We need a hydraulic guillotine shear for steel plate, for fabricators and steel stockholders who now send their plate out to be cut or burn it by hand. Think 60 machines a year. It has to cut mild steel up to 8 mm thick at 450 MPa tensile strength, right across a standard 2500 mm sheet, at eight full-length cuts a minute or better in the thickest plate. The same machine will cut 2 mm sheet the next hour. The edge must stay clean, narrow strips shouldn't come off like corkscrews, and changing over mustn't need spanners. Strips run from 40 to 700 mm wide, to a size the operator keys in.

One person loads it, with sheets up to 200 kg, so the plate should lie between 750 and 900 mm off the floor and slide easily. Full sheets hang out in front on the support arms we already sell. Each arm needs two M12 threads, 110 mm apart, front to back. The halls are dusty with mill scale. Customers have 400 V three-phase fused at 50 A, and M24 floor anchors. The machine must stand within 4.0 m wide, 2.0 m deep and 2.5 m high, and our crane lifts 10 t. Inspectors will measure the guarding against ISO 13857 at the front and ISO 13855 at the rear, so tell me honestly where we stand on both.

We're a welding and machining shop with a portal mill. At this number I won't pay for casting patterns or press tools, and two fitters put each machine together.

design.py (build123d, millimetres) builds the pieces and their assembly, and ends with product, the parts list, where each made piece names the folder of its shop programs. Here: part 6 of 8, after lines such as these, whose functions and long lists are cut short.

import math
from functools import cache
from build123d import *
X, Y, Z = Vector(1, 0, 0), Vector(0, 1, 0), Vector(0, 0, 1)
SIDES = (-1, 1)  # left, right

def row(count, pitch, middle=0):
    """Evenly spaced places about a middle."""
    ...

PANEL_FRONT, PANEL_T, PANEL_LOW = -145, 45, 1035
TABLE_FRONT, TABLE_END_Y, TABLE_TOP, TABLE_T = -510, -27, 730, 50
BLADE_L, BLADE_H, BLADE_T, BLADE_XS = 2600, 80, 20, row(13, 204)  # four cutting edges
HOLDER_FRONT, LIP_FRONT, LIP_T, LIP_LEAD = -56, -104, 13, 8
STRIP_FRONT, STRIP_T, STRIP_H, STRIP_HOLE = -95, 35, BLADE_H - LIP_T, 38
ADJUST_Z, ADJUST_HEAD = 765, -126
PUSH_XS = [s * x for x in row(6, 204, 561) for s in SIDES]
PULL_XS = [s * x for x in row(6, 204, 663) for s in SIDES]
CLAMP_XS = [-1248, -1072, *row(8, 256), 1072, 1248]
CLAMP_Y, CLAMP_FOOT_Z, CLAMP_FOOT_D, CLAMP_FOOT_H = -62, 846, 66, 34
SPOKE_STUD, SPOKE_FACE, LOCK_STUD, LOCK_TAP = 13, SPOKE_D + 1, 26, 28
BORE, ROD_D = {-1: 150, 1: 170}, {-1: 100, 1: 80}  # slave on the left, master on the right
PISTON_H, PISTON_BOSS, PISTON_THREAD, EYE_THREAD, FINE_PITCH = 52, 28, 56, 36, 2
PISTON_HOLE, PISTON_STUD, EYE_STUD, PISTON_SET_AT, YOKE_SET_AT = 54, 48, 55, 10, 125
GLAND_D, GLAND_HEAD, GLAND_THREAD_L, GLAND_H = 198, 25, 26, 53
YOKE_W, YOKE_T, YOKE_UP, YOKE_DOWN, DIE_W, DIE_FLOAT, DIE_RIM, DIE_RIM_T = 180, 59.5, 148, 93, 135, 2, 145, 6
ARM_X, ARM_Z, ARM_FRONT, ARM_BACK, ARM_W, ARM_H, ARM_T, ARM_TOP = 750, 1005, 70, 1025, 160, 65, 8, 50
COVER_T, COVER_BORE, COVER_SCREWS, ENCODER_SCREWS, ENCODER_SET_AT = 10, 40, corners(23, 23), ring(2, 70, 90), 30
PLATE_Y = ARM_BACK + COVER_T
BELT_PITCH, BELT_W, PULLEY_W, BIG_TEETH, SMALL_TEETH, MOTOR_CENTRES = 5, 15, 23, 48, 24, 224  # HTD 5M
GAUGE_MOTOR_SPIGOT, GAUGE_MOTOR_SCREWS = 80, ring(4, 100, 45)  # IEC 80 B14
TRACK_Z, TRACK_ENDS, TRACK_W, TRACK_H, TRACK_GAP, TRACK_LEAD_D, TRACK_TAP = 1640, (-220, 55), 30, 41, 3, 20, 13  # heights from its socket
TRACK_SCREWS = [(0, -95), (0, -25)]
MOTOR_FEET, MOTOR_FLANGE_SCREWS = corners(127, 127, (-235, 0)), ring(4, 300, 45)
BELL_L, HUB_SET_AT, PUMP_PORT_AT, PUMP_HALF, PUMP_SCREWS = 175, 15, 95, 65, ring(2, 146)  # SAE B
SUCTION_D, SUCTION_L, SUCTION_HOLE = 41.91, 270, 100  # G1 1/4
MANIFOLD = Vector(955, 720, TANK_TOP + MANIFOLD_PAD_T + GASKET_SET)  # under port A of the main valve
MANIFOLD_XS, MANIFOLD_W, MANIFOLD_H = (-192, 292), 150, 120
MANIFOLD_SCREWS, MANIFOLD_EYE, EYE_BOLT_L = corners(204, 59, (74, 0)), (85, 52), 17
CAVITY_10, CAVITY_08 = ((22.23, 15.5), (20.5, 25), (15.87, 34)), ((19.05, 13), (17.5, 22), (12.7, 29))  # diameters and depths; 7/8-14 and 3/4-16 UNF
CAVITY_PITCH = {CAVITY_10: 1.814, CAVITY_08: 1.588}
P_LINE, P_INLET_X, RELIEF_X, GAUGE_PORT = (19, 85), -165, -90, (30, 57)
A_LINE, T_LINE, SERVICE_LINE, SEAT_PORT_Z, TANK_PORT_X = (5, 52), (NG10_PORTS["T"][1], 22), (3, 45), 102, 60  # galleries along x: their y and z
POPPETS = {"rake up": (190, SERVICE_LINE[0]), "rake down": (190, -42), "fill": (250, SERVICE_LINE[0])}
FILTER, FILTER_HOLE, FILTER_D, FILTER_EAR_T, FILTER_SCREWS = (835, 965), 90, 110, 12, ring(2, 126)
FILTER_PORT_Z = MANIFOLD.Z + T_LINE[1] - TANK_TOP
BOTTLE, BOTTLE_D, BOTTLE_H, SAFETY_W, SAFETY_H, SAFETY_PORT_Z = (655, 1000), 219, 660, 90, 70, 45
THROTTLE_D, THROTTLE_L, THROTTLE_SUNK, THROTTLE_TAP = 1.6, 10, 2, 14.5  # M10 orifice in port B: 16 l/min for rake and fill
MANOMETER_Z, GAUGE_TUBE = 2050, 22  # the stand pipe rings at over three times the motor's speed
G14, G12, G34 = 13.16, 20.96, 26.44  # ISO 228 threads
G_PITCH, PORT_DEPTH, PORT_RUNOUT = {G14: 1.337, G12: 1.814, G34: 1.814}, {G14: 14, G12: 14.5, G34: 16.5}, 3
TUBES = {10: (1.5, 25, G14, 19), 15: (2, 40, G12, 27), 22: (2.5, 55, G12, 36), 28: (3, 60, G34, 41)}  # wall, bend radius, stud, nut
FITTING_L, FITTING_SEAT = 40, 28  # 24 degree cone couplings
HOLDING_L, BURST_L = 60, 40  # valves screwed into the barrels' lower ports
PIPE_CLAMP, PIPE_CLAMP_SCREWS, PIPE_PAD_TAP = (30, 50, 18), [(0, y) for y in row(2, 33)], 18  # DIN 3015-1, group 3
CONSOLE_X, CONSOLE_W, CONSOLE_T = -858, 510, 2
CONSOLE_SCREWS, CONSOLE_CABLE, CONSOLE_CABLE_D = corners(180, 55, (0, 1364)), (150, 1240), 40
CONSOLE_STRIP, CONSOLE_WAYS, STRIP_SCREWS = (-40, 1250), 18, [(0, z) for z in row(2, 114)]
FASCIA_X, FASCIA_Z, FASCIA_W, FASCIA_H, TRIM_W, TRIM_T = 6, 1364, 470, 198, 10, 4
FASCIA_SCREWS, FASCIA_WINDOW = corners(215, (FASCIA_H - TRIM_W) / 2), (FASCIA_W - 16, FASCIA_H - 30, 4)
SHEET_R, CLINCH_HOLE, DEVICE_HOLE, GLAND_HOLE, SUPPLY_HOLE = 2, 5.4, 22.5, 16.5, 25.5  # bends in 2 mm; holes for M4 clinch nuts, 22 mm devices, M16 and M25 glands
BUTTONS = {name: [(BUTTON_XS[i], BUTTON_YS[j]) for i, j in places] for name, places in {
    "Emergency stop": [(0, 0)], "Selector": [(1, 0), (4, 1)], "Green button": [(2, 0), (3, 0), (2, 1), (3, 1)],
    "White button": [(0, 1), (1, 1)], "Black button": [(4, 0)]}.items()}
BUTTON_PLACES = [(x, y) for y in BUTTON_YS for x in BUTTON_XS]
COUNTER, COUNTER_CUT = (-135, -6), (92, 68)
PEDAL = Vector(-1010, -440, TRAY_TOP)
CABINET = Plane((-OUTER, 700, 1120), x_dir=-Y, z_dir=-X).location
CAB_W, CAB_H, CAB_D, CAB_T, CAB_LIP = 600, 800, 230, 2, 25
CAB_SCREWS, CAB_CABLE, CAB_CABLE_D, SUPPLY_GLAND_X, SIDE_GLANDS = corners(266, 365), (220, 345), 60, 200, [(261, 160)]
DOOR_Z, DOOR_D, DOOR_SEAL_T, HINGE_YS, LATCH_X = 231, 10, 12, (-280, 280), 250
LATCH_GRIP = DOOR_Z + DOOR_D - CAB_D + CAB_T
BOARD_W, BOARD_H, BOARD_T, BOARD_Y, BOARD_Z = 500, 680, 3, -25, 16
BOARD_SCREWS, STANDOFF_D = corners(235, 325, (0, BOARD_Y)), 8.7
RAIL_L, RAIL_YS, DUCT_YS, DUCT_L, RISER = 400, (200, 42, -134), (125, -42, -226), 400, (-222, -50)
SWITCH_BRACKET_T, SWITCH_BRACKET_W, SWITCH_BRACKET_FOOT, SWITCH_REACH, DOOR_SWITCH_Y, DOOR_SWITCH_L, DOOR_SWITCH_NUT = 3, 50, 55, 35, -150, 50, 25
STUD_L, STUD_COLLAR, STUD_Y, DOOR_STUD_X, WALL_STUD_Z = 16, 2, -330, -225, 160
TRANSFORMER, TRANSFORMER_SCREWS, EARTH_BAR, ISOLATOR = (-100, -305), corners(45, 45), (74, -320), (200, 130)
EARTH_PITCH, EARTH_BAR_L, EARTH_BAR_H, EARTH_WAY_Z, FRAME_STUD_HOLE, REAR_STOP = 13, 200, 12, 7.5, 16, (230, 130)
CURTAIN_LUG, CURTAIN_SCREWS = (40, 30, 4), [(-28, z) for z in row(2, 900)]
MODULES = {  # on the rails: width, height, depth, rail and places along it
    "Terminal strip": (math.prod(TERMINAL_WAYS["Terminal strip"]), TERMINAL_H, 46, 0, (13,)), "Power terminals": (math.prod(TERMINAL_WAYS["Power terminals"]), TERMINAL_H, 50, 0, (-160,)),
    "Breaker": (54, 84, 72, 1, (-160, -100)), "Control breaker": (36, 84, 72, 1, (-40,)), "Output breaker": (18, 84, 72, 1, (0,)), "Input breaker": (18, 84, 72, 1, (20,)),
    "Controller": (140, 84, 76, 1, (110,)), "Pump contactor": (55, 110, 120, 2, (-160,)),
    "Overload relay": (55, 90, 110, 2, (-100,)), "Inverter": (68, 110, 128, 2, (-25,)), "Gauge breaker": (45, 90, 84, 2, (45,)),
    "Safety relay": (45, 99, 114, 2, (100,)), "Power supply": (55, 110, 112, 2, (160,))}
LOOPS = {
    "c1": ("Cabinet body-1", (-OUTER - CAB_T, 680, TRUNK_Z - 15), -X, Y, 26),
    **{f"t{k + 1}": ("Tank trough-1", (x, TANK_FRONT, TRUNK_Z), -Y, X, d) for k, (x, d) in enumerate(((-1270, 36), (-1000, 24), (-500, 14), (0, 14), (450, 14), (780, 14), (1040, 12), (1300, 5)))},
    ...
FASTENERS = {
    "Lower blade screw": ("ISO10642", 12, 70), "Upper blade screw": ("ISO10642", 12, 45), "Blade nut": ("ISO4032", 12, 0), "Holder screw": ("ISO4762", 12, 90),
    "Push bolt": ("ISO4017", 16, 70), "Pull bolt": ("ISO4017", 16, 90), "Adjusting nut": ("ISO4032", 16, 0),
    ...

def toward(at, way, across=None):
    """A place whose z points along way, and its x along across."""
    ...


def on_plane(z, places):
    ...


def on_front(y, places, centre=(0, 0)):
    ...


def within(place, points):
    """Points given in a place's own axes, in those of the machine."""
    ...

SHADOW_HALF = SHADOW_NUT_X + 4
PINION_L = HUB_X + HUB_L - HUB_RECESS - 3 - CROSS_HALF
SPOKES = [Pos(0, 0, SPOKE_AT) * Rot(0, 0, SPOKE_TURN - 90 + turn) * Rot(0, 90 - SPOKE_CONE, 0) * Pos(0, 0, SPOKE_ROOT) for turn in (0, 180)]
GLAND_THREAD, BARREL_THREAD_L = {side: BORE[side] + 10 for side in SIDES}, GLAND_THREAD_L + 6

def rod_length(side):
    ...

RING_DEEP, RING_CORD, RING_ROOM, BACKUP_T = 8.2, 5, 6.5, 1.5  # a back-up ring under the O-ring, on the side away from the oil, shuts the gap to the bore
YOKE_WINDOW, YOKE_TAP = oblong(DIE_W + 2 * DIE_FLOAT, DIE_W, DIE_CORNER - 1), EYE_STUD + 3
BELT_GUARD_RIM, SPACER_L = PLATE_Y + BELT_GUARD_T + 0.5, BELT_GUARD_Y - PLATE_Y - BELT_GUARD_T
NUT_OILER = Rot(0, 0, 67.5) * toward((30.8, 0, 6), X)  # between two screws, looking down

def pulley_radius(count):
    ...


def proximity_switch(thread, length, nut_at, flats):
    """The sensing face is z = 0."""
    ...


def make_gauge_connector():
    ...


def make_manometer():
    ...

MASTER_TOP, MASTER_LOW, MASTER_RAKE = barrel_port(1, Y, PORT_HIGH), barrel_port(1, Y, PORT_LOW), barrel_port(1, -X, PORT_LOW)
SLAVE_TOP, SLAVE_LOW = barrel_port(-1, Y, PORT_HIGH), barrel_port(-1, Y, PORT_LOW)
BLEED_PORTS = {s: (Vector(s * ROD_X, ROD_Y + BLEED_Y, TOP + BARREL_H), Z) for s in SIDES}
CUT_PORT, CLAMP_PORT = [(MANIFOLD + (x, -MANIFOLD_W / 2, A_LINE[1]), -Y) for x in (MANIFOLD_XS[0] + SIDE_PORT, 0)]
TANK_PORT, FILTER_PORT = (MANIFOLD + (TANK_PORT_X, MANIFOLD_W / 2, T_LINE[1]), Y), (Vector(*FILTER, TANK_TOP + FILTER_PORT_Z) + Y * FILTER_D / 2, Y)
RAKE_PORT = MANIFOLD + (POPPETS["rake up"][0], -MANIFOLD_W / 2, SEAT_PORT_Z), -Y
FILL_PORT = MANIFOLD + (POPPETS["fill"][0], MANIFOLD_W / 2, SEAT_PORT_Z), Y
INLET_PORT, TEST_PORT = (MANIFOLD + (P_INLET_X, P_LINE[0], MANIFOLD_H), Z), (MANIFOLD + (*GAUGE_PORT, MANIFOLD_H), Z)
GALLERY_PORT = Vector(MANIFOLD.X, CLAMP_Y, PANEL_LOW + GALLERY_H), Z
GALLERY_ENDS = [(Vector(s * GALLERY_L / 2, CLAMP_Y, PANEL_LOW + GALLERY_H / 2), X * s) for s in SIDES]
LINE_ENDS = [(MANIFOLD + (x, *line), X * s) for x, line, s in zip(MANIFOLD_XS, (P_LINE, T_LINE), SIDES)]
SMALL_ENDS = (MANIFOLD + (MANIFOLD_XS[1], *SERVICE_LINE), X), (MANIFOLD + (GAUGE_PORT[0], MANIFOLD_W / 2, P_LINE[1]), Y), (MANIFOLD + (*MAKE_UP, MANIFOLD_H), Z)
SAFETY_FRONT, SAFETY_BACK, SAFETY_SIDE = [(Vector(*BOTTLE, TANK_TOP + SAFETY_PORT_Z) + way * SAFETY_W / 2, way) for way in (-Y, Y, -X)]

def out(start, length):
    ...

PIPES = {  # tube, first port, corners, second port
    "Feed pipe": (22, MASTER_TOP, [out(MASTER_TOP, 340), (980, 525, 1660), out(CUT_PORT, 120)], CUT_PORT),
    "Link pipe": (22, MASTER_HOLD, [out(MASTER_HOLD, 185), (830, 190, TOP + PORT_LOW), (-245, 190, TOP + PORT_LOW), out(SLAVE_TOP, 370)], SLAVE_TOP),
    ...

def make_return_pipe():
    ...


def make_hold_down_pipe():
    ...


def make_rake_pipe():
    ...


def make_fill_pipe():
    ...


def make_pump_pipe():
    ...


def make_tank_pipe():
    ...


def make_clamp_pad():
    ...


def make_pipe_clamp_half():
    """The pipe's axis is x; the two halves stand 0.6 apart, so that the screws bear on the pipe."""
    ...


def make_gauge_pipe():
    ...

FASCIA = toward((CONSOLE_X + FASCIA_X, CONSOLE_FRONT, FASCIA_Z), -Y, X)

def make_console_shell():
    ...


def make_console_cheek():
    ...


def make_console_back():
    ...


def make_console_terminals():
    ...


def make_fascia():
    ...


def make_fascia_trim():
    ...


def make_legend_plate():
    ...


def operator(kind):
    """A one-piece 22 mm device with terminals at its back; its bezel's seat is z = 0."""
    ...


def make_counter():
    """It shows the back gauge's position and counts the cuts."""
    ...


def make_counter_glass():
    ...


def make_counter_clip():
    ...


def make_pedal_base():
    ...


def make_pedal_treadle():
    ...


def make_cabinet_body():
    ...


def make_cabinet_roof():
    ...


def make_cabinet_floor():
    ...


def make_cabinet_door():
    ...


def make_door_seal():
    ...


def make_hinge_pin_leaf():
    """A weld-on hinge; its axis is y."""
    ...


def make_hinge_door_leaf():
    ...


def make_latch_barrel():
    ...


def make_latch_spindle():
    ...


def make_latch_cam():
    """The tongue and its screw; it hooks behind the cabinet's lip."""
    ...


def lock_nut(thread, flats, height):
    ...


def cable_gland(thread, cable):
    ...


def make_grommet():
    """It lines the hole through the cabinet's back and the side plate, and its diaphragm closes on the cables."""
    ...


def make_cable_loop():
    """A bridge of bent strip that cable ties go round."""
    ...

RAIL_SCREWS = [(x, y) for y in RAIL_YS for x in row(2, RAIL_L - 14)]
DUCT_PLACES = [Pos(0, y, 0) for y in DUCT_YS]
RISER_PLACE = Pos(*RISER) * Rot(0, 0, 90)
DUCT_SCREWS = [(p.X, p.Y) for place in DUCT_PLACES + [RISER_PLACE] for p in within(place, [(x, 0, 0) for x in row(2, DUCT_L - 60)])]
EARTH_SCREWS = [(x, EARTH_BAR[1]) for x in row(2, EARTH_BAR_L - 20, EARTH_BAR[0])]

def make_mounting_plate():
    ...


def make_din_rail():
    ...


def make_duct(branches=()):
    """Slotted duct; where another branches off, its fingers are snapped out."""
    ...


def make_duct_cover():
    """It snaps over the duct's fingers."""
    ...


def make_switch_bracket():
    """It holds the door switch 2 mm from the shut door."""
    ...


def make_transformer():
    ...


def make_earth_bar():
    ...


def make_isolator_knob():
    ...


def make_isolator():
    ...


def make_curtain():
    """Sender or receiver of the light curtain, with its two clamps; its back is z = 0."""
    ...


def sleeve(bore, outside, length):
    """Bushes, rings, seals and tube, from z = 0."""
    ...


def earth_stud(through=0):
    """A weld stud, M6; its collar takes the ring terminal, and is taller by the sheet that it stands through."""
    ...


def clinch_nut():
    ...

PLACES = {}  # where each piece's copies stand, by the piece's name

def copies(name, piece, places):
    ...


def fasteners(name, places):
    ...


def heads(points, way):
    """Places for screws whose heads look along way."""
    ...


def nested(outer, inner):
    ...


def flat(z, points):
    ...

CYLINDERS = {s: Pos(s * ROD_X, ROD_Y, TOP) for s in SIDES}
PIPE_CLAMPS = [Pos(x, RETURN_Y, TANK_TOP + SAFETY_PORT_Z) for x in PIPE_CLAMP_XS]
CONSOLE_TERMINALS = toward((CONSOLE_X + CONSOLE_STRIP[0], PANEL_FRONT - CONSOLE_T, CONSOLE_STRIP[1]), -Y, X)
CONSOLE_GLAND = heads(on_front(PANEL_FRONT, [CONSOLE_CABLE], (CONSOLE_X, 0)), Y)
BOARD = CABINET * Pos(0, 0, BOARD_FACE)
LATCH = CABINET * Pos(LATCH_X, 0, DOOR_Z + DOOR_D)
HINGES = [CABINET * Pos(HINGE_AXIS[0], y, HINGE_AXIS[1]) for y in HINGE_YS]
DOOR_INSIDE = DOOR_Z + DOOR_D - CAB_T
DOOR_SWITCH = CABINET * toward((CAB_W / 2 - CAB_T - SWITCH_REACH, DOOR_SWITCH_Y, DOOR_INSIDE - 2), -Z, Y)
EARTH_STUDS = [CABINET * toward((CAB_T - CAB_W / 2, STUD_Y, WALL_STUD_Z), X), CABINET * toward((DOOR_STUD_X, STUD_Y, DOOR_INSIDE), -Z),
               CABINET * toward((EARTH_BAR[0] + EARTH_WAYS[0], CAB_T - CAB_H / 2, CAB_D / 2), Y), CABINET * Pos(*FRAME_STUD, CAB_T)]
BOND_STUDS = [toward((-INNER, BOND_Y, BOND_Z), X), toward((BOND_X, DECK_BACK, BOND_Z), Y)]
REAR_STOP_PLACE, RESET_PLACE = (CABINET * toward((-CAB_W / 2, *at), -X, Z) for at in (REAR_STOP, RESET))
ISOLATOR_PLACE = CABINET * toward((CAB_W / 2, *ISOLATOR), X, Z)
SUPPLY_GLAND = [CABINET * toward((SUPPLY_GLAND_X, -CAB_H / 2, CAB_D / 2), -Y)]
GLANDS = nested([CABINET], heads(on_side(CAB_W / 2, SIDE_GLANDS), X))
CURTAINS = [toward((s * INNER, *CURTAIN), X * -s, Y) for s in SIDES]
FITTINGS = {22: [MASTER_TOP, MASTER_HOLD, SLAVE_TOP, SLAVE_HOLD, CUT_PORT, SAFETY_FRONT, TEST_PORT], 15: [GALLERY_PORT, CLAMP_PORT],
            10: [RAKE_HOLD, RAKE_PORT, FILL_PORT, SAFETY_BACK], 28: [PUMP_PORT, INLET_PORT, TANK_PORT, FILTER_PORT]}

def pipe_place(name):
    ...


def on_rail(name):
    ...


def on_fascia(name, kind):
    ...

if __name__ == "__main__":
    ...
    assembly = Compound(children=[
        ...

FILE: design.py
        *copies("Return pipe", make_return_pipe(), pipe_place("Return pipe")),  # Return pipe
        *copies("Clamp pad", make_clamp_pad(), nested(PIPE_CLAMPS, [Pos(0, 0, -SAFETY_PORT_Z)])),  # Clamp pad
        *copies("Pipe clamp half", make_pipe_clamp_half(), [place * Rot(turn, 0, 0) for turn in (180, 0) for place in PIPE_CLAMPS]),  # Pipe clamp half
        *fasteners("Pipe clamp screw", nested(PIPE_CLAMPS, flat(PIPE_CLAMP[2], PIPE_CLAMP_SCREWS))),  # Pipe clamp screw
        *copies("Hold-down pipe", make_hold_down_pipe(), pipe_place("Hold-down pipe")),  # Hold-down pipe
        *copies("Rake pipe", make_rake_pipe(), pipe_place("Rake pipe")),  # Rake pipe
        *copies("Fill pipe", make_fill_pipe(), pipe_place("Fill pipe")),  # Fill pipe
        *copies("Pump pipe", make_pump_pipe(), pipe_place("Pump pipe")),  # Pump pipe
        *copies("Tank pipe", make_tank_pipe(), pipe_place("Tank pipe")),  # Tank pipe
        *copies("Gauge pipe", make_gauge_pipe(), [Pos(out(TEST_PORT, FITTING_SEAT))]),  # Gauge pipe

        *copies("Gauge connector", make_gauge_connector(), [Pos(TEST_PORT[0].X, TEST_PORT[0].Y, MANOMETER_Z - 45 - 36)]),  # Gauge connector
        *copies("Pressure gauge", make_manometer(), [Pos(TEST_PORT[0].X, TEST_PORT[0].Y, MANOMETER_Z - 45), toward(*SAFETY_SIDE, Y)]),  # Pressure gauge
        # Console and pedal
        *copies("Console shell", make_console_shell(), [Pos(CONSOLE_X, 0, 0)]),  # Console shell
        *copies("Console cheek", make_console_cheek(), [Pos(x, 0, 0) for x in row(2, CONSOLE_W - CONSOLE_T, CONSOLE_X)]),  # Console cheek
        *copies("Console back", make_console_back(), [Pos(CONSOLE_X, PANEL_FRONT - CONSOLE_T, 0)]),  # Console back
        *fasteners("Console screw", heads(on_front(PANEL_FRONT - CONSOLE_T, CONSOLE_SCREWS, (CONSOLE_X, 0)), -Y)),  # Console screw
        *copies("Console gland", cable_gland(20, 12.8), CONSOLE_GLAND),  # Console gland
        *copies("Console gland nut", lock_nut(20, 26, 5), nested(CONSOLE_GLAND, heads([(0, 0, -CONSOLE_T)], -Z))),  # Console gland nut
        *copies("Console terminals", make_console_terminals(), [CONSOLE_TERMINALS]),  # Console terminals
        *fasteners("Terminal screw", nested([CONSOLE_TERMINALS], flat(4, STRIP_SCREWS))),  # Terminal screw
        *copies("Fascia nut", clinch_nut(), nested([FASCIA], heads(on_plane(-CONSOLE_T, FASCIA_SCREWS), -Z))),  # Fascia nut
        *copies("Fascia", make_fascia(), [FASCIA]),  # Fascia
        *copies("Fascia trim", make_fascia_trim(), [FASCIA * Pos(0, 0, CONSOLE_T)]),  # Fascia trim
        *fasteners("Fascia screw", nested([FASCIA], flat(CONSOLE_T + TRIM_T, FASCIA_SCREWS))),  # Fascia screw
        *copies("Legend plate", make_legend_plate(), nested([FASCIA], flat(CONSOLE_T, BUTTON_PLACES))),  # Legend plate
        *on_fascia("Emergency stop", "mushroom"),  # Emergency stop
        *on_fascia("Selector", "knob"),  # Selector
        *on_fascia("Green button", "flush"),  # Green button
        *on_fascia("White button", "flush"),  # White button
        *on_fascia("Black button", "flush"),  # Black button
        *copies("Ring nut", lock_nut(22, 27, 8), nested([FASCIA], heads(on_plane(0, BUTTON_PLACES), -Z))),  # Ring nut
        *copies("Counter", make_counter(), nested([FASCIA], flat(CONSOLE_T, [COUNTER]))),  # Counter
        *copies("Counter window", make_counter_glass(), nested([FASCIA], flat(CONSOLE_T, [COUNTER]))),  # Counter window
        *copies("Counter clip", make_counter_clip(), nested([FASCIA], flat(0, [COUNTER]))),  # Counter clip
        *copies("Pedal base", make_pedal_base(), [Pos(PEDAL)]),  # Pedal base
        *copies("Pedal treadle", make_pedal_treadle(), [Pos(PEDAL)]),  # Pedal treadle
        # Cabinet
        *copies("Cabinet body", make_cabinet_body(), [CABINET]),  # Cabinet body
        *copies("Cabinet roof", make_cabinet_roof(), [CABINET * Pos(0, CAB_H / 2, 0)]),  # Cabinet roof
        *copies("Cabinet floor", make_cabinet_floor(), [CABINET * Pos(0, -CAB_H / 2, 0) * Rot(0, 0, 180)]),  # Cabinet floor
        *fasteners("Cabinet screw", nested([CABINET], flat(CAB_T, CAB_SCREWS))),  # Cabinet screw
        *copies("Cabinet door", make_cabinet_door(), [CABINET * Pos(0, 0, DOOR_Z)]),  # Cabinet door
        *copies("Door seal", make_door_seal(), [CABINET * Pos(0, 0, DOOR_Z)]),  # Door seal
        *copies("Hinge pin leaf", make_hinge_pin_leaf(), HINGES),  # Hinge pin leaf
        *copies("Hinge door leaf", make_hinge_door_leaf(), HINGES),  # Hinge door leaf
        *copies("Latch barrel", make_latch_barrel(), [LATCH]),  # Latch barrel
        *copies("Latch spindle", make_latch_spindle(), [LATCH]),  # Latch spindle
        *copies("Latch nut", lock_nut(22, 27, 4), [LATCH * toward((0, 0, -CAB_T), -Z, Y)]),  # Latch nut
        *copies("Latch cam", make_latch_cam(), [LATCH * Pos(0, 0, -LATCH_GRIP)]),  # Latch cam
        *copies("Earth stud", earth_stud(), EARTH_STUDS[:3] + BOND_STUDS),  # Earth stud
        *copies("Frame stud", earth_stud(CAB_T), [EARTH_STUDS[3] * Pos(0, 0, -CAB_T)]),  # Frame stud
        *fasteners("Earth nut", nested(EARTH_STUDS + BOND_STUDS, [Pos(0, 0, STUD_COLLAR + 1.2)])),  # Earth nut
        *copies("Switch bracket", make_switch_bracket(), [CABINET * Pos(CAB_W / 2 - CAB_T, DOOR_SWITCH_Y, DOOR_INSIDE - 2 - DOOR_SWITCH_NUT + SWITCH_BRACKET_T)]),  # Switch bracket
        *copies("Door switch", proximity_switch(12, DOOR_SWITCH_L, DOOR_SWITCH_NUT, 17), [DOOR_SWITCH]),  # Door switch
        *copies("Supply gland", cable_gland(25, 17), SUPPLY_GLAND),  # Supply gland
        *copies("Supply gland nut", lock_nut(25, 30, 5), nested(SUPPLY_GLAND, heads([(0, 0, -CAB_T)], -Z))),  # Supply gland nut
        *copies("Cable gland", cable_gland(16, 5.8), GLANDS),  # Cable gland
        *copies("Gland nut", lock_nut(16, 21, 5), nested(GLANDS, heads([(0, 0, -CAB_T)], -Z))),  # Gland nut
        *copies("Cable grommet", make_grommet(), [CABINET * Pos(*CAB_CABLE, CAB_T)]),  # Cable grommet
        *copies("Cable loop", make_cable_loop(), [toward(foot, stands, runs) for _, foot, stands, runs, _ in LOOPS.values()]),  # Cable loop
        *copies("Rear stop disc", sleeve(DEVICE_HOLE, 60, 1), [REAR_STOP_PLACE]),  # Rear stop disc
        *copies("Rear stop", operator("mushroom"), [REAR_STOP_PLACE * Pos(0, 0, 1)]),  # Rear stop
        *copies("Rear stop nut", lock_nut(22, 27, 8), [REAR_STOP_PLACE * toward((0, 0, -CAB_T), -Z)]),  # Rear stop nut
        *copies("Reset button", operator("flush"), [RESET_PLACE]),  # Reset button
        *copies("Reset nut", lock_nut(22, 27, 8), [RESET_PLACE * toward((0, 0, -CAB_T), -Z)]),  # Reset nut
        *copies("Isolator knob", make_isolator_knob(), [ISOLATOR_PLACE]),  # Isolator knob
        *copies("Isolator", make_isolator(), [ISOLATOR_PLACE * Pos(0, 0, -CAB_T)]),  # Isolator
        *copies("Board post", sleeve(6, STANDOFF_D, BOARD_Z), nested([CABINET], flat(0, BOARD_SCREWS))),  # Board post
        *copies("Mounting plate", make_mounting_plate(), [CABINET * Pos(0, 0, BOARD_Z)]),  # Mounting plate
        *fasteners("Board screw", nested([BOARD], flat(0, BOARD_SCREWS))),  # Board screw
        *copies("DIN rail", make_din_rail(), [BOARD * Pos(0, y, 0) for y in RAIL_YS]),  # DIN rail
        *fasteners("Rail screw", nested([BOARD], flat(1, RAIL_SCREWS))),  # Rail screw
        *copies("Wiring duct", make_duct(), nested([BOARD], DUCT_PLACES)),  # Wiring duct
        *copies("Riser duct", make_duct([y - RISER[1] for y in DUCT_YS]), [BOARD * RISER_PLACE]),  # Riser duct
        *fasteners("Duct screw", nested([BOARD], flat(2, DUCT_SCREWS))),  # Duct screw
        *copies("Duct cover", make_duct_cover(), nested([BOARD], [*DUCT_PLACES, RISER_PLACE])),  # Duct cover
        *on_rail("Terminal strip"),  # Terminal strip
        *on_rail("Power terminals"),  # Power terminals
        *on_rail("Breaker"),  # Breaker
        *on_rail("Control breaker"),  # Control breaker
        *on_rail("Output breaker"),  # Output breaker
        *on_rail("Input breaker"),  # Input breaker
        *on_rail("Controller"),  # Controller
        *on_rail("Safety relay"),  # Safety relay
        *on_rail("Power supply"),  # Power supply
        *on_rail("Pump contactor"),  # Pump contactor
        *on_rail("Overload relay"),  # Overload relay
        *on_rail("Inverter"),  # Inverter
        *on_rail("Gauge breaker"),  # Gauge breaker
        *copies("Transformer", make_transformer(), nested([BOARD], flat(0, [TRANSFORMER]))),  # Transformer
        *fasteners("Transformer screw", nested([BOARD * Pos(*TRANSFORMER)], flat(3, TRANSFORMER_SCREWS))),  # Transformer screw
        *copies("Earth bar", make_earth_bar(), nested([BOARD], flat(0, [EARTH_BAR]))),  # Earth bar
        *fasteners("Earth bar screw", nested([BOARD], flat(EARTH_BAR_H, EARTH_SCREWS))),  # Earth bar screw
        *copies("Curtain receiver", make_curtain(), CURTAINS[:1]),  # Curtain receiver
        *copies("Curtain sender", make_curtain(), CURTAINS[1:]),  # Curtain sender
        *fasteners("Curtain screw", nested(CURTAINS, flat(CURTAIN_LUG[2], CURTAIN_SCREWS))),  # Curtain screw
    ])

    # ======== Pieces
    BLACK, RED, PIPE_RED, GREY, YELLOW = "#17181a paint", "#d9202f paint", "#8c1c24 paint", "#c9cacb paint", "#e8b90f paint"
    MADE = [  # material, finish, pieces
        ("mild steel S235", BLACK, "Left side plate, Right side plate, Hold-down seat, Cylinder seat, Seat gusset, Seat rib, Jack lug, Rear beam, Lifting lug, Foot, Table plate, Main web, "
         "Front web, Bed rib, Bed shelf, Adjusting strip, Ball tray, Tray end, Tray post, Chute, End bracket, Middle bracket, Stop face, Stop flange, Stop rib, Beam plate, "
         "Beam deck, Beam back, Beam rib, Beam knee, Left end plate, Right end plate, Clevis saddle, Clevis gusset, Gauge arm, Arm pad, Front block, Rear block, Carriage, "
         "Motor plate, Bearing cover, Tank trough, Tank baffle, Tank lid, Return tube, Hatch, Motor rail, Manifold pad, Clamp pad, Suction pipe, Shadow post, Lamp bracket"),
        ("mild steel S235", RED, "Front panel"),
        ("mild steel S235", PIPE_RED, "Feed pipe, Link pipe, Return pipe, Hold-down pipe, Rake pipe, Fill pipe, Pump pipe, Tank pipe, Gauge pipe"),
        ("mild steel S235", "steel", "Left pad, Middle pad, Right pad"),
        ("structural steel S355", BLACK, "Front cheek, Rear cheek, Cylinder flange, Slave barrel, Master barrel, Cross shaft"),
        ("steel C45", BLACK, "Blade holder, Eccentric cap, Handle bearing, Plunger housing, Rod yoke"),
        ("steel C45", "blackened steel", "Hold-down barrel, Hold-down ram, Roller collar, Gap gear, Gap pinion, Lock screw, Lock lever, Plunger, Shoe socket, Slave gland, Master gland, Die cover, Manifold"),
        ("steel C45", "steel", "Slave piston, Master piston"),
        ("steel C45", "chrome", "Guard bar, Guard rail, Handle hub, Slave rod, Master rod, Guide rod"),
        ("alloy steel 42CrMo4", "chrome", "Spoke"),
        ("alloy steel 42CrMo4", BLACK, "Roller pin"),
        ("alloy steel 42CrMo4", "steel", "Eccentric, Wrist pin, Plunger pin, Thrust way, Yoke die"),
        ("bearing steel 100Cr6", "steel", "Lower roller, Upper roller, Guide liner"),
        ("tool steel D2", "steel", "Blade, Upper blade"),
        ("bronze CuSn12", "bronze", "Thrust shoe"),
        ("rubber NBR", "black rubber", "Hatch gasket, Manifold gasket"),
        ("steel DC01", GREY, "Console shell, Console cheek, Console back, Cabinet body, Cabinet roof, Cabinet floor, Cabinet door, Switch bracket"),
        ("steel DC01", "#6d7074 paint", "Fascia"),
        ("steel DC01", BLACK, "Cable loop"),
        ("steel DC01", YELLOW, "Belt guard, Belt guard back"),
        ("galvanised steel DX51D", "zinc steel", "Mounting plate"),
        ("aluminium 6061-T6", "aluminium", "Fascia trim")]

    STEEL, ZINC, BRONZE, PU = ("steel", "steel"), ("steel", "zinc steel"), ("bronze", "bronze"), ("rubber PU", "#1f5fae plastic")
    NBR, DEVICE, BAND, DUCT = ("rubber NBR", "black rubber"), ("PA6", "light grey plastic"), ("PTFE", "brown plastic"), ("PVC", "grey plastic")
    BOUGHT = {  # what is ordered, material and finish, grams
        "Ball unit": ("flanged ball transfer unit, ball 25, 55 kg", ("steel", "chrome"), 250),
        "Hold-down seal": ("piston U-cup seal 40 x 32 x 6.5", PU, 4),
        "Hold-down spring": ("tension spring 8 x 72 x 132, screw-in ends, free length 106, initial tension 300 N", ("spring steel", "blackened steel"), 985),
        "Shadow wire": ("stainless steel wire 1 mm with swaged M3 studs, 2628 long", ("stainless steel", "stainless steel"), 20),
        "Cut line lamp": ("LED machine light bar 24 V 12 W, one row of 2 mm LEDs, clear cover, 1200 long", ("aluminium", "white plastic"), 480),
        "Lower roller bush": ("graphite bronze bush 50 x 60 x 60, bore E6", BRONZE, 405), "Upper roller bush": ("PTFE-lined bronze bush 62 x 75 x 65, bore E6", BRONZE, 710),
        "Eccentric bush": ("PTFE-lined bronze bush 70 x 80 x 74, bore E6", BRONZE, 680), "Handle bush": ("graphite bronze bush 35 x 44 x 40, bore E6", BRONZE, 175),
        "Carriage bush": ("graphite bronze bush 35 x 44 x 40, bore E6", BRONZE, 175),
        "Eccentric shim": ("pack of shim rings DIN 988 56 x 70, 3 thick, chosen at fitting", STEEL, 30),
        "Roller circlip": ("circlip DIN 471 50 x 2", ("spring steel", "blackened steel"), 11),
        "Gear key": ("parallel key DIN 6885 A 14 x 9 x 50", STEEL, 46), "Handle key": ("parallel key DIN 6885 A 10 x 8 x 25", STEEL, 14),
        "Handle stop pin": ("dowel pin ISO 8734 8 x 20", STEEL, 8),
        "Cross pin": ("slotted spring pin ISO 8752 10 x 60", ("spring steel", "blackened steel"), 24), "Pulley key": ("parallel key DIN 6885 A 5 x 5 x 20", STEEL, 4),
        "Disc spring stack": ("stack of six disc springs DIN 2093 80 x 36 x 3, free length 34.2", ("spring steel", "blackened steel"), 565),
        "Front roller hub": ("support roller bearing NUTR2562", STEEL, 120), "Front roller": ("support roller bearing NUTR2562", STEEL, 330),
        "Slave wiper": ("wiper seal 100 x 108 x 6", PU, 10), "Master wiper": ("wiper seal 80 x 88 x 6", PU, 8),
        "Slave rod seal": ("rod U-cup seal 100 x 115 x 11.5", PU, 36), "Master rod seal": ("rod U-cup seal 80 x 95 x 11.5", PU, 29),
        "Slave piston seal": ("double acting piston seal 150 x 135 x 11.5", PU, 48), "Master piston seal": ("double acting piston seal 170 x 155 x 11.5", PU, 55),
        "Slave back-up ring": ("PTFE back-up ring 141.8 x 150 x 1.5, scarf cut", BAND, 6), "Master back-up ring": ("PTFE back-up ring 161.8 x 170 x 1.5, scarf cut", BAND, 7),
        "Slave rod band": ("guide strip 25 x 1.5 for a rod of 100", BAND, 28), "Master rod band": ("guide strip 25 x 1.5 for a rod of 80", BAND, 22),
        "Slave piston band": ("guide strip 10 x 1.5 for a bore of 150", BAND, 16), "Master piston band": ("guide strip 10 x 1.5 for a bore of 170", BAND, 18),
        "Eye bearing outer": ("spherical plain bearing GE70ES", STEEL, 740), "Eye bearing inner": ("spherical plain bearing GE70ES", STEEL, 810),
        "Grease nipple": ("grease nipple DIN 71412 A M6", ZINC, 3), "Angled nipple": ("grease nipple DIN 71412 C M6, 90 degrees", ZINC, 8), "Eye bolt": ("lifting eye bolt DIN 580 M10", ZINC, 110),
        "Carriage wiper": ("wiper ring 35 x 44 x 5", PU, 4), "Pipe clamp half": ("half of a pipe clamp DIN 3015-1 for a tube of 22", ("PP", "green plastic"), 14),
        "Earth stud": ("weld stud M6 x 16 with collar", ("steel", "copper"), 5), "Duct cover": ("cover for a wiring duct 36 wide", DUCT, 45),
        "Door switch": ("fail-safe inductive switch M12, range 4, two outputs, 24 V", ("brass", "nickel"), 28),
        "Buffer": ("polyurethane buffer ring 35 x 55 x 20", PU, 34), "Front buffer": ("polyurethane buffer ring 35 x 55 x 10", PU, 17),
        "Ball screw": ("rolled ball screw 25 x 5 with flanged nut, ends machined", STEEL, 3550), "Ball nut": ("rolled ball screw 25 x 5 with flanged nut, ends machined", STEEL, 500),
        "Screw lock nut": ("bearing lock nut KM4, M20 x 1", STEEL, 19), "Tab washer": ("tab washer MB4", STEEL, 2),
        "Fixed bearing inner": ("angular contact ball bearing 7204, paired back to back with preload", STEEL, 40),
        "Fixed bearing outer": ("angular contact ball bearing 7204, paired back to back with preload", STEEL, 70),
        "Idler stud": ("belt tension roller 40 x 20 on ball bearings, stud M10", ZINC, 110), "Idler roller": ("belt tension roller 40 x 20 on ball bearings, stud M10", STEEL, 140),
        "Gauge motor": ("brake motor IEC 80 B14, 400 V 0.37 kW 900 rpm, brake 24 V", ("aluminium", "#2f5f8f paint"), 11500),
        "Gauge motor shaft": ("brake motor IEC 80 B14, 400 V 0.37 kW 900 rpm, brake 24 V", STEEL, 500),
        "Motor pulley": ("toothed pulley HTD 24-5M-15, bore 19", STEEL, 150), "Screw pulley": ("toothed pulley HTD 48-5M-15, bore 17", ("aluminium", "aluminium"), 270),
        "Drive belt": ("toothed belt HTD 630-5M-15", ("rubber CR", "black rubber"), 34), "Link belt": ("toothed belt HTD 3245-5M-15", ("rubber CR", "black rubber"), 170),
        "Encoder": ("hollow shaft encoder 58, 24 V, 500 pulses", ("aluminium", "black paint"), 190), "Encoder hub": ("hollow shaft encoder 58, 24 V, 500 pulses", STEEL, 70),
        "Guard spacer": ("hexagon spacer M6 x 76, male and female", ZINC, 50),
        "Gauge limit switch": ("inductive proximity switch M12, range 4, 24 V", ("brass", "nickel"), 28),
        "Position sensor": ("inductive linear position sensor, range 225, 24 V, 4 to 20 mA", ("aluminium", "black paint"), 450), "Sensor flag": ("steel damping element for an inductive position sensor", ZINC, 200),
        "Filler breather": ("filler breather G1 1/4, 10 micron", ("steel", "black paint"), 300), "Sight glass": ("oil sight glass G3/4", ("aluminium", "aluminium"), 30),
        "Drain valve": ("ball valve G1/2", ("brass", "nickel"), 220),
        "Pump motor": ("motor IEC 160L B35, 400 V 15 kW 1460 rpm", ("cast iron", "#2f5f8f paint"), 135000),
        "Pump motor shaft": ("motor IEC 160L B35, 400 V 15 kW 1460 rpm", STEEL, 4500),
        "Bell housing": ("bell housing 350 to SAE B, 175 long", ("aluminium", "aluminium"), 5800),
        "Motor hub": ("jaw coupling hub size 38, bore 42", STEEL, 1850), "Pump hub": ("jaw coupling hub size 38, bore 22.23", STEEL, 1250),
        "Coupling spider": ("jaw coupling spider size 38", ("rubber PU", "orange plastic"), 40),
        "Pump": ("internal gear pump 40 ml/rev, 250 bar, SAE B", ("cast iron", "black paint"), 15500), "Pump shaft": ("internal gear pump 40 ml/rev, 250 bar, SAE B", STEEL, 310),
        "Strainer": ("suction strainer G1 1/4, 125 micron", ZINC, 450), "Suction collar": ("pipe grommet 42 in 100", NBR, 160),
        "Main valve": ("solenoid valve NG10 4/3, all ports joined at rest, 24 V", ("cast iron", "#2f5f8f paint"), 5900),
        "Sequence valve": ("sequence valve cartridge size 10, vented spring, with reverse check, set to 60 bar", ZINC, 300),
        "Make-up valve": ("check valve cartridge size 10, 250 bar, 75 l/min, opens at 0.3 bar", ZINC, 95),
        "Slave holding valve": ("in-line counterbalance valve G1/2, 250 bar, vented spring, with reverse check, set to 35 bar", ("steel", "blackened steel"), 420),
        "Master holding valve": ("in-line counterbalance valve G1/2, 250 bar, vented spring, with reverse check, set to 12 bar", ("steel", "blackened steel"), 420),
        "Burst valve": ("pipe burst valve G1/4, 250 bar, shuts at 25 l/min", ("steel", "blackened steel"), 80),
        "Return filter": ("tank top return filter G3/4, 10 micron, 150 l/min, with bypass, indicator and flange seal", ("aluminium", "aluminium"), 1300),
        "Relief valve": ("relief valve cartridge size 10, set to 180 bar", ZINC, 280), "Poppet valve": ("solenoid poppet valve cartridge size 08, normally shut both ways, 250 bar, 24 V", ("steel", "black plastic"), 320),
        "Large plug": ("screw plug G1/2 with seal", ZINC, 45), "Small plug": ("screw plug G1/4 with seal", ZINC, 19),
        "Bleed screw": ("bleed plug G1/4 with seal", ("steel", "blackened steel"), 19), "Orifice": ("screw-in orifice M10, bore 1.6", ("brass", "brass"), 5),
        "Safety block": ("accumulator safety block with dump cock and relief valve set to 100 bar, tank port below", ("steel", "blackened steel"), 4600),
        "Accumulator": ("bladder accumulator 10 l, 315 bar, nitrogen at 50 bar", ("steel", "#d9d9d6 paint"), 34000),
        "Accumulator strap": ("accumulator clamp 219", ZINC, 1600),
        "Fitting 10": ("stud coupling 10L x G1/4, 250 bar", ZINC, 65), "Fitting 15": ("stud coupling 15L x G1/2, 250 bar", ZINC, 140), "Fitting 22": ("stud coupling 22L x G1/2, 250 bar", ZINC, 220),
        "Fitting 28": ("stud coupling 28L x G3/4, 250 bar", ZINC, 280), "Gauge connector": ("gauge coupling 22L x G1/4, with snubber", ZINC, 200),
        "Pressure gauge": ("pressure gauge 63, 250 bar, G1/4", ("stainless steel", "stainless steel"), 220),
        "Legend plate": ("legend plate for 22 mm devices", ("ABS", "white plastic"), 3),
        "Emergency stop": ("emergency stop button 22 mm, two break contacts, 24 V", ("PA6", "red plastic"), 45), "Selector": ("selector switch 22 mm, 24 V", ("PA6", "black plastic"), 28),
        "Green button": ("push button 22 mm, 24 V, green", ("PA6", "#1d7a4a plastic"), 24), "White button": ("push button 22 mm, 24 V, white", ("PA6", "white plastic"), 24),
        "Black button": ("push button 22 mm, 24 V, black", ("PA6", "black plastic"), 24), "Ring nut": ("fixing nut M22 x 1.5", ("PA6", "black plastic"), 2),
        "Counter": ("position, rake and stroke display with preset keys, RS-485, 24 V 4 W", ("ABS", "light grey plastic"), 380), "Counter window": ("position, rake and stroke display with preset keys, RS-485, 24 V 4 W", ("PC", "#5a1218 plastic"), 7),
        "Counter clip": ("panel clip for a 92 x 68 cut-out", ("ABS", "black plastic"), 25),
        "Pedal base": ("foot switch 24 V with return spring", ("aluminium", "black paint"), 520), "Pedal treadle": ("foot switch 24 V with return spring", ("aluminium", "#9a5a55 paint"), 250),
        "Door seal": ("foamed-in-place door gasket 14 x 12", ("foam", "black rubber"), 90),
        "Hinge pin leaf": ("weld-on hinge 60 x 12", ("steel", GREY), 60), "Hinge door leaf": ("weld-on hinge 60 x 12", ("steel", GREY), 34),
        "Latch barrel": ("quarter-turn latch 22 with lockable wing knob", ("zinc", "black paint"), 50), "Latch spindle": ("quarter-turn latch 22 with lockable wing knob", ("zinc", "black paint"), 52),
        "Latch nut": ("latch nut M22 x 1.5", ZINC, 8), "Latch cam": ("latch tongue with screw M6", ZINC, 29),
        "Supply gland": ("cable gland M25 x 1.5", DEVICE, 16), "Supply gland nut": ("gland nut M25 x 1.5", DEVICE, 2),
        "Console gland": ("cable gland M20 x 1.5", DEVICE, 12), "Console gland nut": ("gland nut M20 x 1.5", DEVICE, 2),
        "Rear stop": ("emergency stop button 22 mm, two break contacts, 24 V", ("PA6", "red plastic"), 45), "Rear stop nut": ("fixing nut M22 x 1.5", ("PA6", "black plastic"), 2),
        "Reset button": ("push button 22 mm, 24 V, blue", ("PA6", "#1f5fae plastic"), 24), "Reset nut": ("fixing nut M22 x 1.5", ("PA6", "black plastic"), 2),
        "Rear stop disc": ("yellow legend disc 60 for 22 mm devices", ("ABS", "yellow plastic"), 3), "Frame stud": ("weld stud M6 x 18 with collar", ("steel", "copper"), 7),
        "Cable grommet": ("sleeve grommet with diaphragm for a hole of 60", NBR, 45), "Cable gland": ("cable gland M16 x 1.5", DEVICE, 10), "Gland nut": ("gland nut M16 x 1.5", DEVICE, 1),
        "Isolator knob": ("lockable isolator handle, red on yellow", ("PA6", "red plastic"), 70), "Isolator": ("load break switch 3-pole 400 V 63 A", DEVICE, 300),
        "DIN rail": ("top hat rail 35 x 7.5", ZINC, 148), "Wiring duct": ("slotted wiring duct 36 x 60", DUCT, 95), "Riser duct": ("slotted wiring duct 36 x 60", DUCT, 90),
        "Terminal strip": ("rail terminal strip, 61 ways, 2.5 mm2", DEVICE, 640), "Power terminals": ("rail terminal strip, 4 ways, 10 mm2 57 A", DEVICE, 90),
        "Console terminals": ("terminal strip, 18 ways, 1.5 mm2", DEVICE, 70),
        "Breaker": ("circuit breaker 3-pole 400 V 40 A, curve D", DEVICE, 360), "Control breaker": ("circuit breaker 2-pole 400 V 2 A, curve D", DEVICE, 240),
        "Output breaker": ("circuit breaker 1-pole 24 V 6 A, curve Z", DEVICE, 120), "Input breaker": ("circuit breaker 1-pole 24 V 3 A, curve Z", DEVICE, 120),
        "Controller": ("programmable controller 24 V: 16 inputs with encoder counter, 2 analogue inputs, 10 outputs of 2 A, RS-485", DEVICE, 480),
        "Safety relay": ("configurable safety relay 24 V: 16 inputs, monitored reset, contactor feedback, outputs 6 A", ("PA6", "yellow plastic"), 300),
        "Power supply": ("rail power supply 24 V 10 A", ("aluminium", "aluminium"), 850), "Pump contactor": ("contactor 400 V 40 A, coil 24 V, one make and one mirror break contact", DEVICE, 900),
        "Overload relay": ("overload relay 23 to 32 A", DEVICE, 450), "Inverter": ("frequency inverter 400 V 0.4 kW with safe torque off, for a rail", ("PA6", "dark grey plastic"), 800),
        "Gauge breaker": ("motor breaker 2.5 to 4 A", DEVICE, 290), "Transformer": ("control transformer 400 to 230 V, 320 VA", ("steel", "dark grey paint"), 4900),
        "Earth bar": ("earth bar, twelve ways", ("brass", "brass"), 220),
        "Curtain receiver": ("safety light curtain receiver, type 4, resolution 14, 1200 high, 24 V, two outputs", ("aluminium", YELLOW), 1400),
        "Curtain sender": ("safety light curtain sender, type 4, resolution 14, 1200 high, 24 V", ("aluminium", YELLOW), 1400)}

    STANDARD = {name: f"{kind} M{size}x{length}" if length else f"{kind} M{size}" for name, (kind, size, length) in FASTENERS.items()}
    STANDARD |= {"Board post": f"STANDOFF M6x{BOARD_Z}", "Hold-down O-ring": "ORING 16x2.5", "Slave gland O-ring": f"ORING {BORE[-1] - 9}x{RING_CORD}", "Master gland O-ring": f"ORING {BORE[1] - 9}x{RING_CORD}",
                 "Screw bearing inner": "BEARING 6204", "Screw bearing outer": "BEARING 6204", "Fascia nut": "CLINCH M4", "Valve O-ring": "ORING 12x2", "Drain O-ring": "ORING 32x3", "Gauge motor washer": "ISO7089 M6",
                 "Idler washer": "ISO7089 M10", "Shadow post washer": "ISO7089 M5"}

    def male(d, pitch, start, end):
        return {"male": True, "d": d, "pitch": pitch, "from": list(start), "to": list(end)}

    def female(d, pitch, start, end):
        return male(d, pitch, start, end) | {"male": False}

    def up(z):
        return 0, 0, z

    def stud(thread, length=12):
        return [male(thread, G_PITCH[thread], up(0), up(-length))]

    def holes(d, pitch, points, way, depth):
        return [female(d, pitch, p, Vector(p) + way * depth) for p in points]

    THREADS = {
        "Handle hub": [female(10, 1.5, *within(place, [up(0), up(-SPOKE_STUD - 1)])) for place in SPOKES], "Spoke": [male(10, 1.5, up(-3), up(-SPOKE_STUD))],
        "Gap pinion": [female(12, 1.75, up(PINION_L), up(PINION_L - LOCK_TAP))], "Lock screw": [male(12, 1.75, up(-3.5), up(-LOCK_STUD))],
        "Rod yoke": [female(EYE_THREAD, FINE_PITCH, up(YOKE_UP), up(YOKE_UP - YOKE_TAP))],
        "Adjusting strip": holes(16, 2, [(x, 0, ADJUST_Z - TABLE_TOP) for x in PUSH_XS], Y, STRIP_T),
        "Blade holder": holes(16, 2, [(x, HOLDER_FRONT, ADJUST_Z - TABLE_TOP) for x in PULL_XS], Y, -BLADE_T - HOLDER_FRONT),
        "Eye bolt": [male(10, 1.5, up(0), up(-EYE_BOLT_L))], "Earth stud": [male(6, 1, up(STUD_COLLAR), up(STUD_L))],
        "Shadow wire": [male(3, 0.5, up(s * SHADOW_HALF), up(s * (SHADOW_HALF - 30))) for s in SIDES],
        "Door switch": [male(12, 1, up(0), up(DOOR_SWITCH_NUT))], "Switch bracket": holes(12, 1, [(-SWITCH_REACH, 0, 0)], -Z, SWITCH_BRACKET_T),
        "Grease nipple": [male(6, 1, up(0), up(-5.5))], "Angled nipple": [male(6, 1, up(0), up(-5.5))], "Ball nut": [female(6, 1, *within(NUT_OILER, [up(0), up(-6)]))],
        "Ball screw": [male(20, 1, up(ARM_BACK), up(PLATE_Y))], "Screw lock nut": [female(20, 1, up(0), up(6))],
        "Screw pulley": holes(5, 0.8, [(-17 / 2, 0, 0)], -X, pulley_radius(BIG_TEETH) - 17 / 2), "Motor pulley": holes(5, 0.8, [(-19 / 2, 0, 0)], -X, pulley_radius(SMALL_TEETH) - 19 / 2),
        "Motor hub": holes(8, 1.25, [(-21, 0, -HUB_SET_AT)], -X, 19), "Pump hub": holes(8, 1.25, [(-11, 0, -HUB_SET_AT)], -X, 29),
        "Encoder hub": holes(4, 0.7, [(-17 / 2, 0, ENCODER_SET_AT)], -X, 4.5),
        "Gauge motor": holes(6, 1, on_plane(0, GAUGE_MOTOR_SCREWS), -Z, 14),
        "Idler stud": [male(10, 1.5, up(-8), up(-24))], "Guard spacer": [male(6, 1, up(0), up(-10)), female(6, 1, up(SPACER_L), up(SPACER_L - 12))],
        "Gauge limit switch": [male(12, 1, up(0), up(ARM_T + 1))],
        "Position sensor": holes(6, 1, on_plane(0, TRACK_SCREWS), Z, TRACK_TAP),
        "Bell housing": holes(16, 2, on_plane(0, MOTOR_FLANGE_SCREWS), Z, 20) + holes(12, 1.75, on_plane(BELL_L, PUMP_SCREWS), -Z, 22),
        "Pump": holes(SUCTION_D, 2.309, [(PUMP_PORT_AT, 0, -PUMP_HALF)], Z, 22) + holes(G34, 1.814, [(PUMP_PORT_AT, 0, PUMP_HALF)], -Z, 16.5),
        "Suction pipe": [male(SUCTION_D, 2.309, up(z), up(z + 22)) for z in (0, SUCTION_L - 22)], "Strainer": [female(SUCTION_D, 2.309, up(0), up(20))],
        "Filler breather": [male(SUCTION_D, 2.309, up(0), up(-14))], "Sight glass": stud(G34, 10), "Drain valve": stud(G12, 10),
        "Return filter": holes(G34, G_PITCH[G34], [(0, FILTER_D / 2, FILTER_PORT_Z)], -Y, PORT_DEPTH[G34]),
        **{name: stud(thread) + holes(thread, G_PITCH[thread], [up(length)], -Z, PORT_DEPTH[thread])
           for name, thread, length in (("Slave holding valve", G12, HOLDING_L), ("Master holding valve", G12, HOLDING_L), ("Burst valve", G14, BURST_L))},
        **{name: [male(22.23, 1.814, up(0), up(-14))] for name in ("Relief valve", "Sequence valve", "Make-up valve")}, "Poppet valve": [male(19.05, 1.588, up(0), up(-12))],
        "Large plug": stud(G12), "Small plug": stud(G14), "Bleed screw": stud(G14), "Pressure gauge": stud(G14), "Gauge connector": holes(G14, 1.337, [up(36)], -Z, 12.5),
        "Safety block": holes(42, 2, [up(SAFETY_H)], -Z, 18) + [female(thread, G_PITCH[thread], way * SAFETY_W / 2 + Z * SAFETY_PORT_Z, way * (SAFETY_W / 2 - 12.5) + Z * SAFETY_PORT_Z)
                                                                for thread, way in ((G12, -Y), (G14, Y), (G14, -X))],
        "Accumulator": [male(42, 2, up(0), up(-16))], "Orifice": [male(10, 1.5, up(0), up(-THROTTLE_L))],
        "Latch barrel": [male(22, 1.5, up(0), up(1 - LATCH_GRIP))], "Latch nut": [female(22, 1.5, up(0), up(4))],
        "Ring nut": [female(22, 1.5, up(0), up(8))], "Isolator": [female(22, 1.5, up(0), up(-15))],
        "Latch spindle": [female(6, 1, up(-LATCH_GRIP), up(12 - LATCH_GRIP))], "Latch cam": [male(6, 1, up(0), up(10))],
        "Supply gland": [male(25, 1.5, up(0), up(-10))], "Supply gland nut": [female(25, 1.5, up(0), up(5))],
        "Console gland": [male(20, 1.5, up(0), up(-10))], "Console gland nut": [female(20, 1.5, up(0), up(5))], "Rear stop nut": [female(22, 1.5, up(0), up(8))], "Reset nut": [female(22, 1.5, up(0), up(8))],
        "Frame stud": [male(6, 1, up(CAB_T + STUD_COLLAR), up(CAB_T + STUD_L))],

        "Cable gland": [male(16, 1.5, up(0), up(-10))], "Gland nut": [female(16, 1.5, up(0), up(5))]}

    def ports(origin, thread, *mouths):
        return [female(thread, G_PITCH[thread], at - origin, at - origin - way * PORT_DEPTH[thread]) for at, way in mouths]

    THREADS |= {
        "Hold-down seat": ports(Vector(0, CLAMP_Y, PANEL_LOW), G12, GALLERY_PORT, *GALLERY_ENDS),
        "Manifold": ports(MANIFOLD, G34, INLET_PORT, TANK_PORT) + ports(MANIFOLD, G12, CUT_PORT, CLAMP_PORT, TEST_PORT, *LINE_ENDS) + ports(MANIFOLD, G14, RAKE_PORT, FILL_PORT, *SMALL_ENDS)
        + holes(22.23, CAVITY_PITCH[CAVITY_10], [(RELIEF_X, MANIFOLD_W / 2, P_LINE[1])], -Y, CAVITY_10[0][1])
        + holes(22.23, CAVITY_PITCH[CAVITY_10], [(MANIFOLD_XS[0], *line) for line in (A_LINE, T_LINE)], X, CAVITY_10[0][1])
        + holes(19.05, CAVITY_PITCH[CAVITY_08], on_plane(MANIFOLD_H, POPPETS.values()), -Z, CAVITY_08[0][1])}
    THREADS |= {name: [male(22, 1.5, up(0), up(-16))] for name in (*BUTTONS, "Rear stop", "Reset button", "Isolator knob")}
    THREADS |= {f"Fitting {tube}": stud(sizes[2]) for tube, sizes in TUBES.items()}
    for s, name in zip(SIDES, ("Slave", "Master")):
        THREADS |= {f"{name} barrel": [female(GLAND_THREAD[s], FINE_PITCH, up(0), up(BARREL_THREAD_L)), *ports(CYLINDERS[s].position, G14, BLEED_PORTS[s])],
                    f"{name} gland": [male(GLAND_THREAD[s], FINE_PITCH, up(0), up(GLAND_THREAD_L))],
                    f"{name} piston": [female(PISTON_THREAD, FINE_PITCH, up(0), up(PISTON_HOLE))],
                    f"{name} rod": [male(EYE_THREAD, FINE_PITCH, up(0), up(-EYE_STUD)), male(PISTON_THREAD, FINE_PITCH, up(rod_length(s)), up(rod_length(s) + PISTON_STUD))]}
    THREADS["Slave barrel"] += ports(CYLINDERS[-1].position, G12, SLAVE_TOP, SLAVE_LOW)
    THREADS["Master barrel"] += ports(CYLINDERS[1].position, G12, MASTER_TOP, MASTER_LOW) + ports(CYLINDERS[1].position, G14, MASTER_RAKE)

    pieces = {name: {"folder": name.lower().replace(" ", "_").replace("-", "_"), "material": material, "finish": finish}
              for material, finish, names in MADE for name in names.split(", ")}
    pieces |= {name: {"bought": what, "material": material, "finish": finish, "grams": grams} for name, (what, (material, finish), grams) in BOUGHT.items()}
    pieces |= {name: {"bought": what} for name, what in STANDARD.items()}
    for name in ("Push bolt", "Pull bolt", "Adjusting nut", "Blade nut", "Bar screw"):
        pieces[name]["finish"] = "blackened steel"
    for name in ("Roller circlip", "Slave rod band", "Master rod band", "Slave piston band", "Master piston band", "Slave back-up ring", "Master back-up ring"):
        pieces[name]["flexible"] = True
    for name, threads in THREADS.items():
        pieces[name]["threads"] = threads

    def each(names):
        """Copies by name: "Foot" is all of them, "Foot-2" one, and "Foot-1/2" the first of two equal shares."""
        found = []
        for name in names.split(", "):
            piece, _, which = name.rpartition("-")
            if name in PLACES:
                found += [f"{name}-{k + 1}" for k in range(len(PLACES[name]))]
            elif "/" in which:
                share, shares = map(int, which.split("/"))
                count = len(PLACES[piece]) // shares
                found += each(piece)[(share - 1) * count:share * count]
            else:
                found.append(name)
        return found

    # ======== Joins
    def joined(how, names, others):
        """Each of the names to its share of the others."""
        found = []
        for name in names.split(", "):
            for other in others.split(", "):
                a, b = each(name), each(other)
                count = max(len(a), len(b))
                found += [[a[k * len(a) // count], b[k * len(b) // count], how] for k in range(count)]
        return found

    def loops_on(names):
        return ", ".join(f"Cable loop-{k + 1}" for k, loop in enumerate(LOOPS.values()) if loop[0] in each(names))

    # Frame, tank, beam and gauge: MAG fillet welds, with legs of 0.7 times the thinner wall and 14 at most; the tank's are oil-tight.
    # Cylinder seats with their ribs and gussets, and the clevises, are bevelled and welded through, and the toes are ground.
# So are the legs of the beam's end plates, with a fillet of 14 in front and of 8 on the land beside the lower liner.
    # The front panel is welded to the side plates in a groove 20 deep from outside, ground flush; inside, a fillet of 8 clears the plunger housings by 3.
    # The adjusting strip has a fillet of 10 in front, 11 under its nuts, and a groove 10 deep behind, milled flush. The barrels' collars are seal welded from below.
    # Console, cabinet and cable loops: TIG. Earth studs: drawn arc. Fascia nuts and board posts are self-clinching.
    WALLS = "Left side plate, Right side plate"
    joins = [
        *joined("weld", WALLS, "Front panel, Table plate, Main web, Front web, Bed shelf, Rear beam, Tank trough, Tank lid"),
        *joined("weld", "Left side plate", "Cylinder seat-1, Seat rib-1, Jack lug-1, Lifting lug-1/2, Foot-1/2, Frame stud"),
        *joined("weld", "Earth stud-4", "Left side plate"), *joined("weld", "Earth stud-5", "Beam deck"), *joined("weld", "Lamp bracket", "Front panel"),
        *joined("weld", "Right side plate", "Cylinder seat-2, Seat rib-2, Jack lug-2, Lifting lug-2/2, Foot-2/2"),
        *joined("weld", "Front panel", "Hold-down seat, Cylinder seat, Seat gusset"), *joined("weld", "Cylinder seat", "Seat gusset, Seat rib"), *joined("weld", "Seat gusset", "Seat rib"),
        *joined("weld", "Table plate", "Main web, Front web, Bed rib, Adjusting strip, Left pad, Middle pad, Right pad"),
        *joined("weld", "Main web", "Bed rib, Bed shelf"), *joined("weld", "Front web", "Bed rib"),
        *joined("weld", "Tank trough", "Tank baffle, Tank lid"), *joined("weld", "Tank lid", "Return tube, Motor rail, Manifold pad, Clamp pad"),
        *joined("weld", "Ball tray", "Tray end, Tray post"),
        *joined("weld", "Beam plate", "Beam deck, Beam back, Beam rib, Beam knee, Left end plate, Right end plate, Clevis saddle, Clevis gusset"),
        *joined("weld", "Beam deck", "Beam back, Beam rib, Beam knee"), *joined("weld", "Clevis saddle", "Front cheek, Rear cheek, Clevis gusset"), *joined("weld", "Beam back", "Clevis gusset"),
        *joined("weld", "Gauge arm", "Arm pad"), *joined("weld", "Stop face", "Stop flange, Stop rib"), *joined("weld", "Stop flange", "Stop rib"),
        *joined("weld", "Cylinder flange-1", "Slave barrel"), *joined("weld", "Cylinder flange-2", "Master barrel"),
        *joined("weld", "Console shell", "Console cheek, Console back"), *joined("weld", "Cabinet body", "Cabinet roof, Cabinet floor, Hinge pin leaf, Switch bracket, Earth stud-1"),
        *joined("weld", "Cabinet floor", "Earth stud-3"), *joined("weld", "Cabinet door", "Hinge door leaf, Earth stud-2"), *joined("glue", "Cabinet door", "Door seal"),
        *joined("press", "Left end plate", "Shoe socket-1"), *joined("press", "Right end plate", "Shoe socket-2"),
        *joined("glue", "Left end plate", "Drilling plug-1"), *joined("glue", "Right end plate", "Drilling plug-2"),  # thread sealant keeps the grease in
        *joined("press", "Left side plate", "Eccentric bush-1"), *joined("press", "Right side plate", "Eccentric bush-2"),
        *joined("press", "Lower roller", "Lower roller bush"), *joined("press", "Upper roller", "Upper roller bush"), *joined("press", "Handle bearing", "Handle bush, Handle stop pin"),
        *joined("press", "Cross shaft", "Cross pin"), *joined("press", "Lock screw", "Lock lever"),
        *joined("press", "Carriage", "Carriage bush, Carriage wiper"), *joined("press", "Guide rod", "Front buffer, Buffer"),
        *joined("press", "Ball screw", "Screw bearing inner, Fixed bearing inner"), *joined("press", "Tank lid", "Suction collar"),
        *joined("press", "Slave gland", "Slave gland O-ring"), *joined("press", "Master gland", "Master gland O-ring"), *joined("press", "Console shell", "Fascia nut"), *joined("press", "Cabinet body", "Board post"), *joined("press", "Left side plate", "Cable grommet"),
        *joined("clamp", "Counter", "Counter clip"), *joined("clamp", "Return pipe", "Pipe clamp half"),
        *[[duct, cover, "snap"] for duct, cover in zip(each("Wiring duct, Riser duct"), each("Duct cover"))],
        *joined("rests", "Ball tray-1", "Pedal base"), *joined("crimp", "Gauge pipe", "Gauge connector, " + f"Fitting {GAUGE_TUBE}-{FITTINGS[GAUGE_TUBE].index(TEST_PORT) + 1}")]
    # "crimp": a coupling's nut presses its cutting ring into the tube, and the joint can be undone
    joins += [[f"{name}-1", f"Fitting {tube}-{FITTINGS[tube].index(end) + 1}", "crimp"] for name, (tube, first, _, second) in PIPES.items() for end in (first, second)]
    joins += [[loop[0], f"Cable loop-{k + 1}", "weld"] for k, loop in enumerate(LOOPS.values())]
    joins += [join for name, sizes in MODULES.items() for join in joined("snap", f"DIN rail-{sizes[3] + 1}", name)]

    # ======== Bodies and joints
    HOLD_DOWNS = range(1, len(CLAMP_XS) + 1)
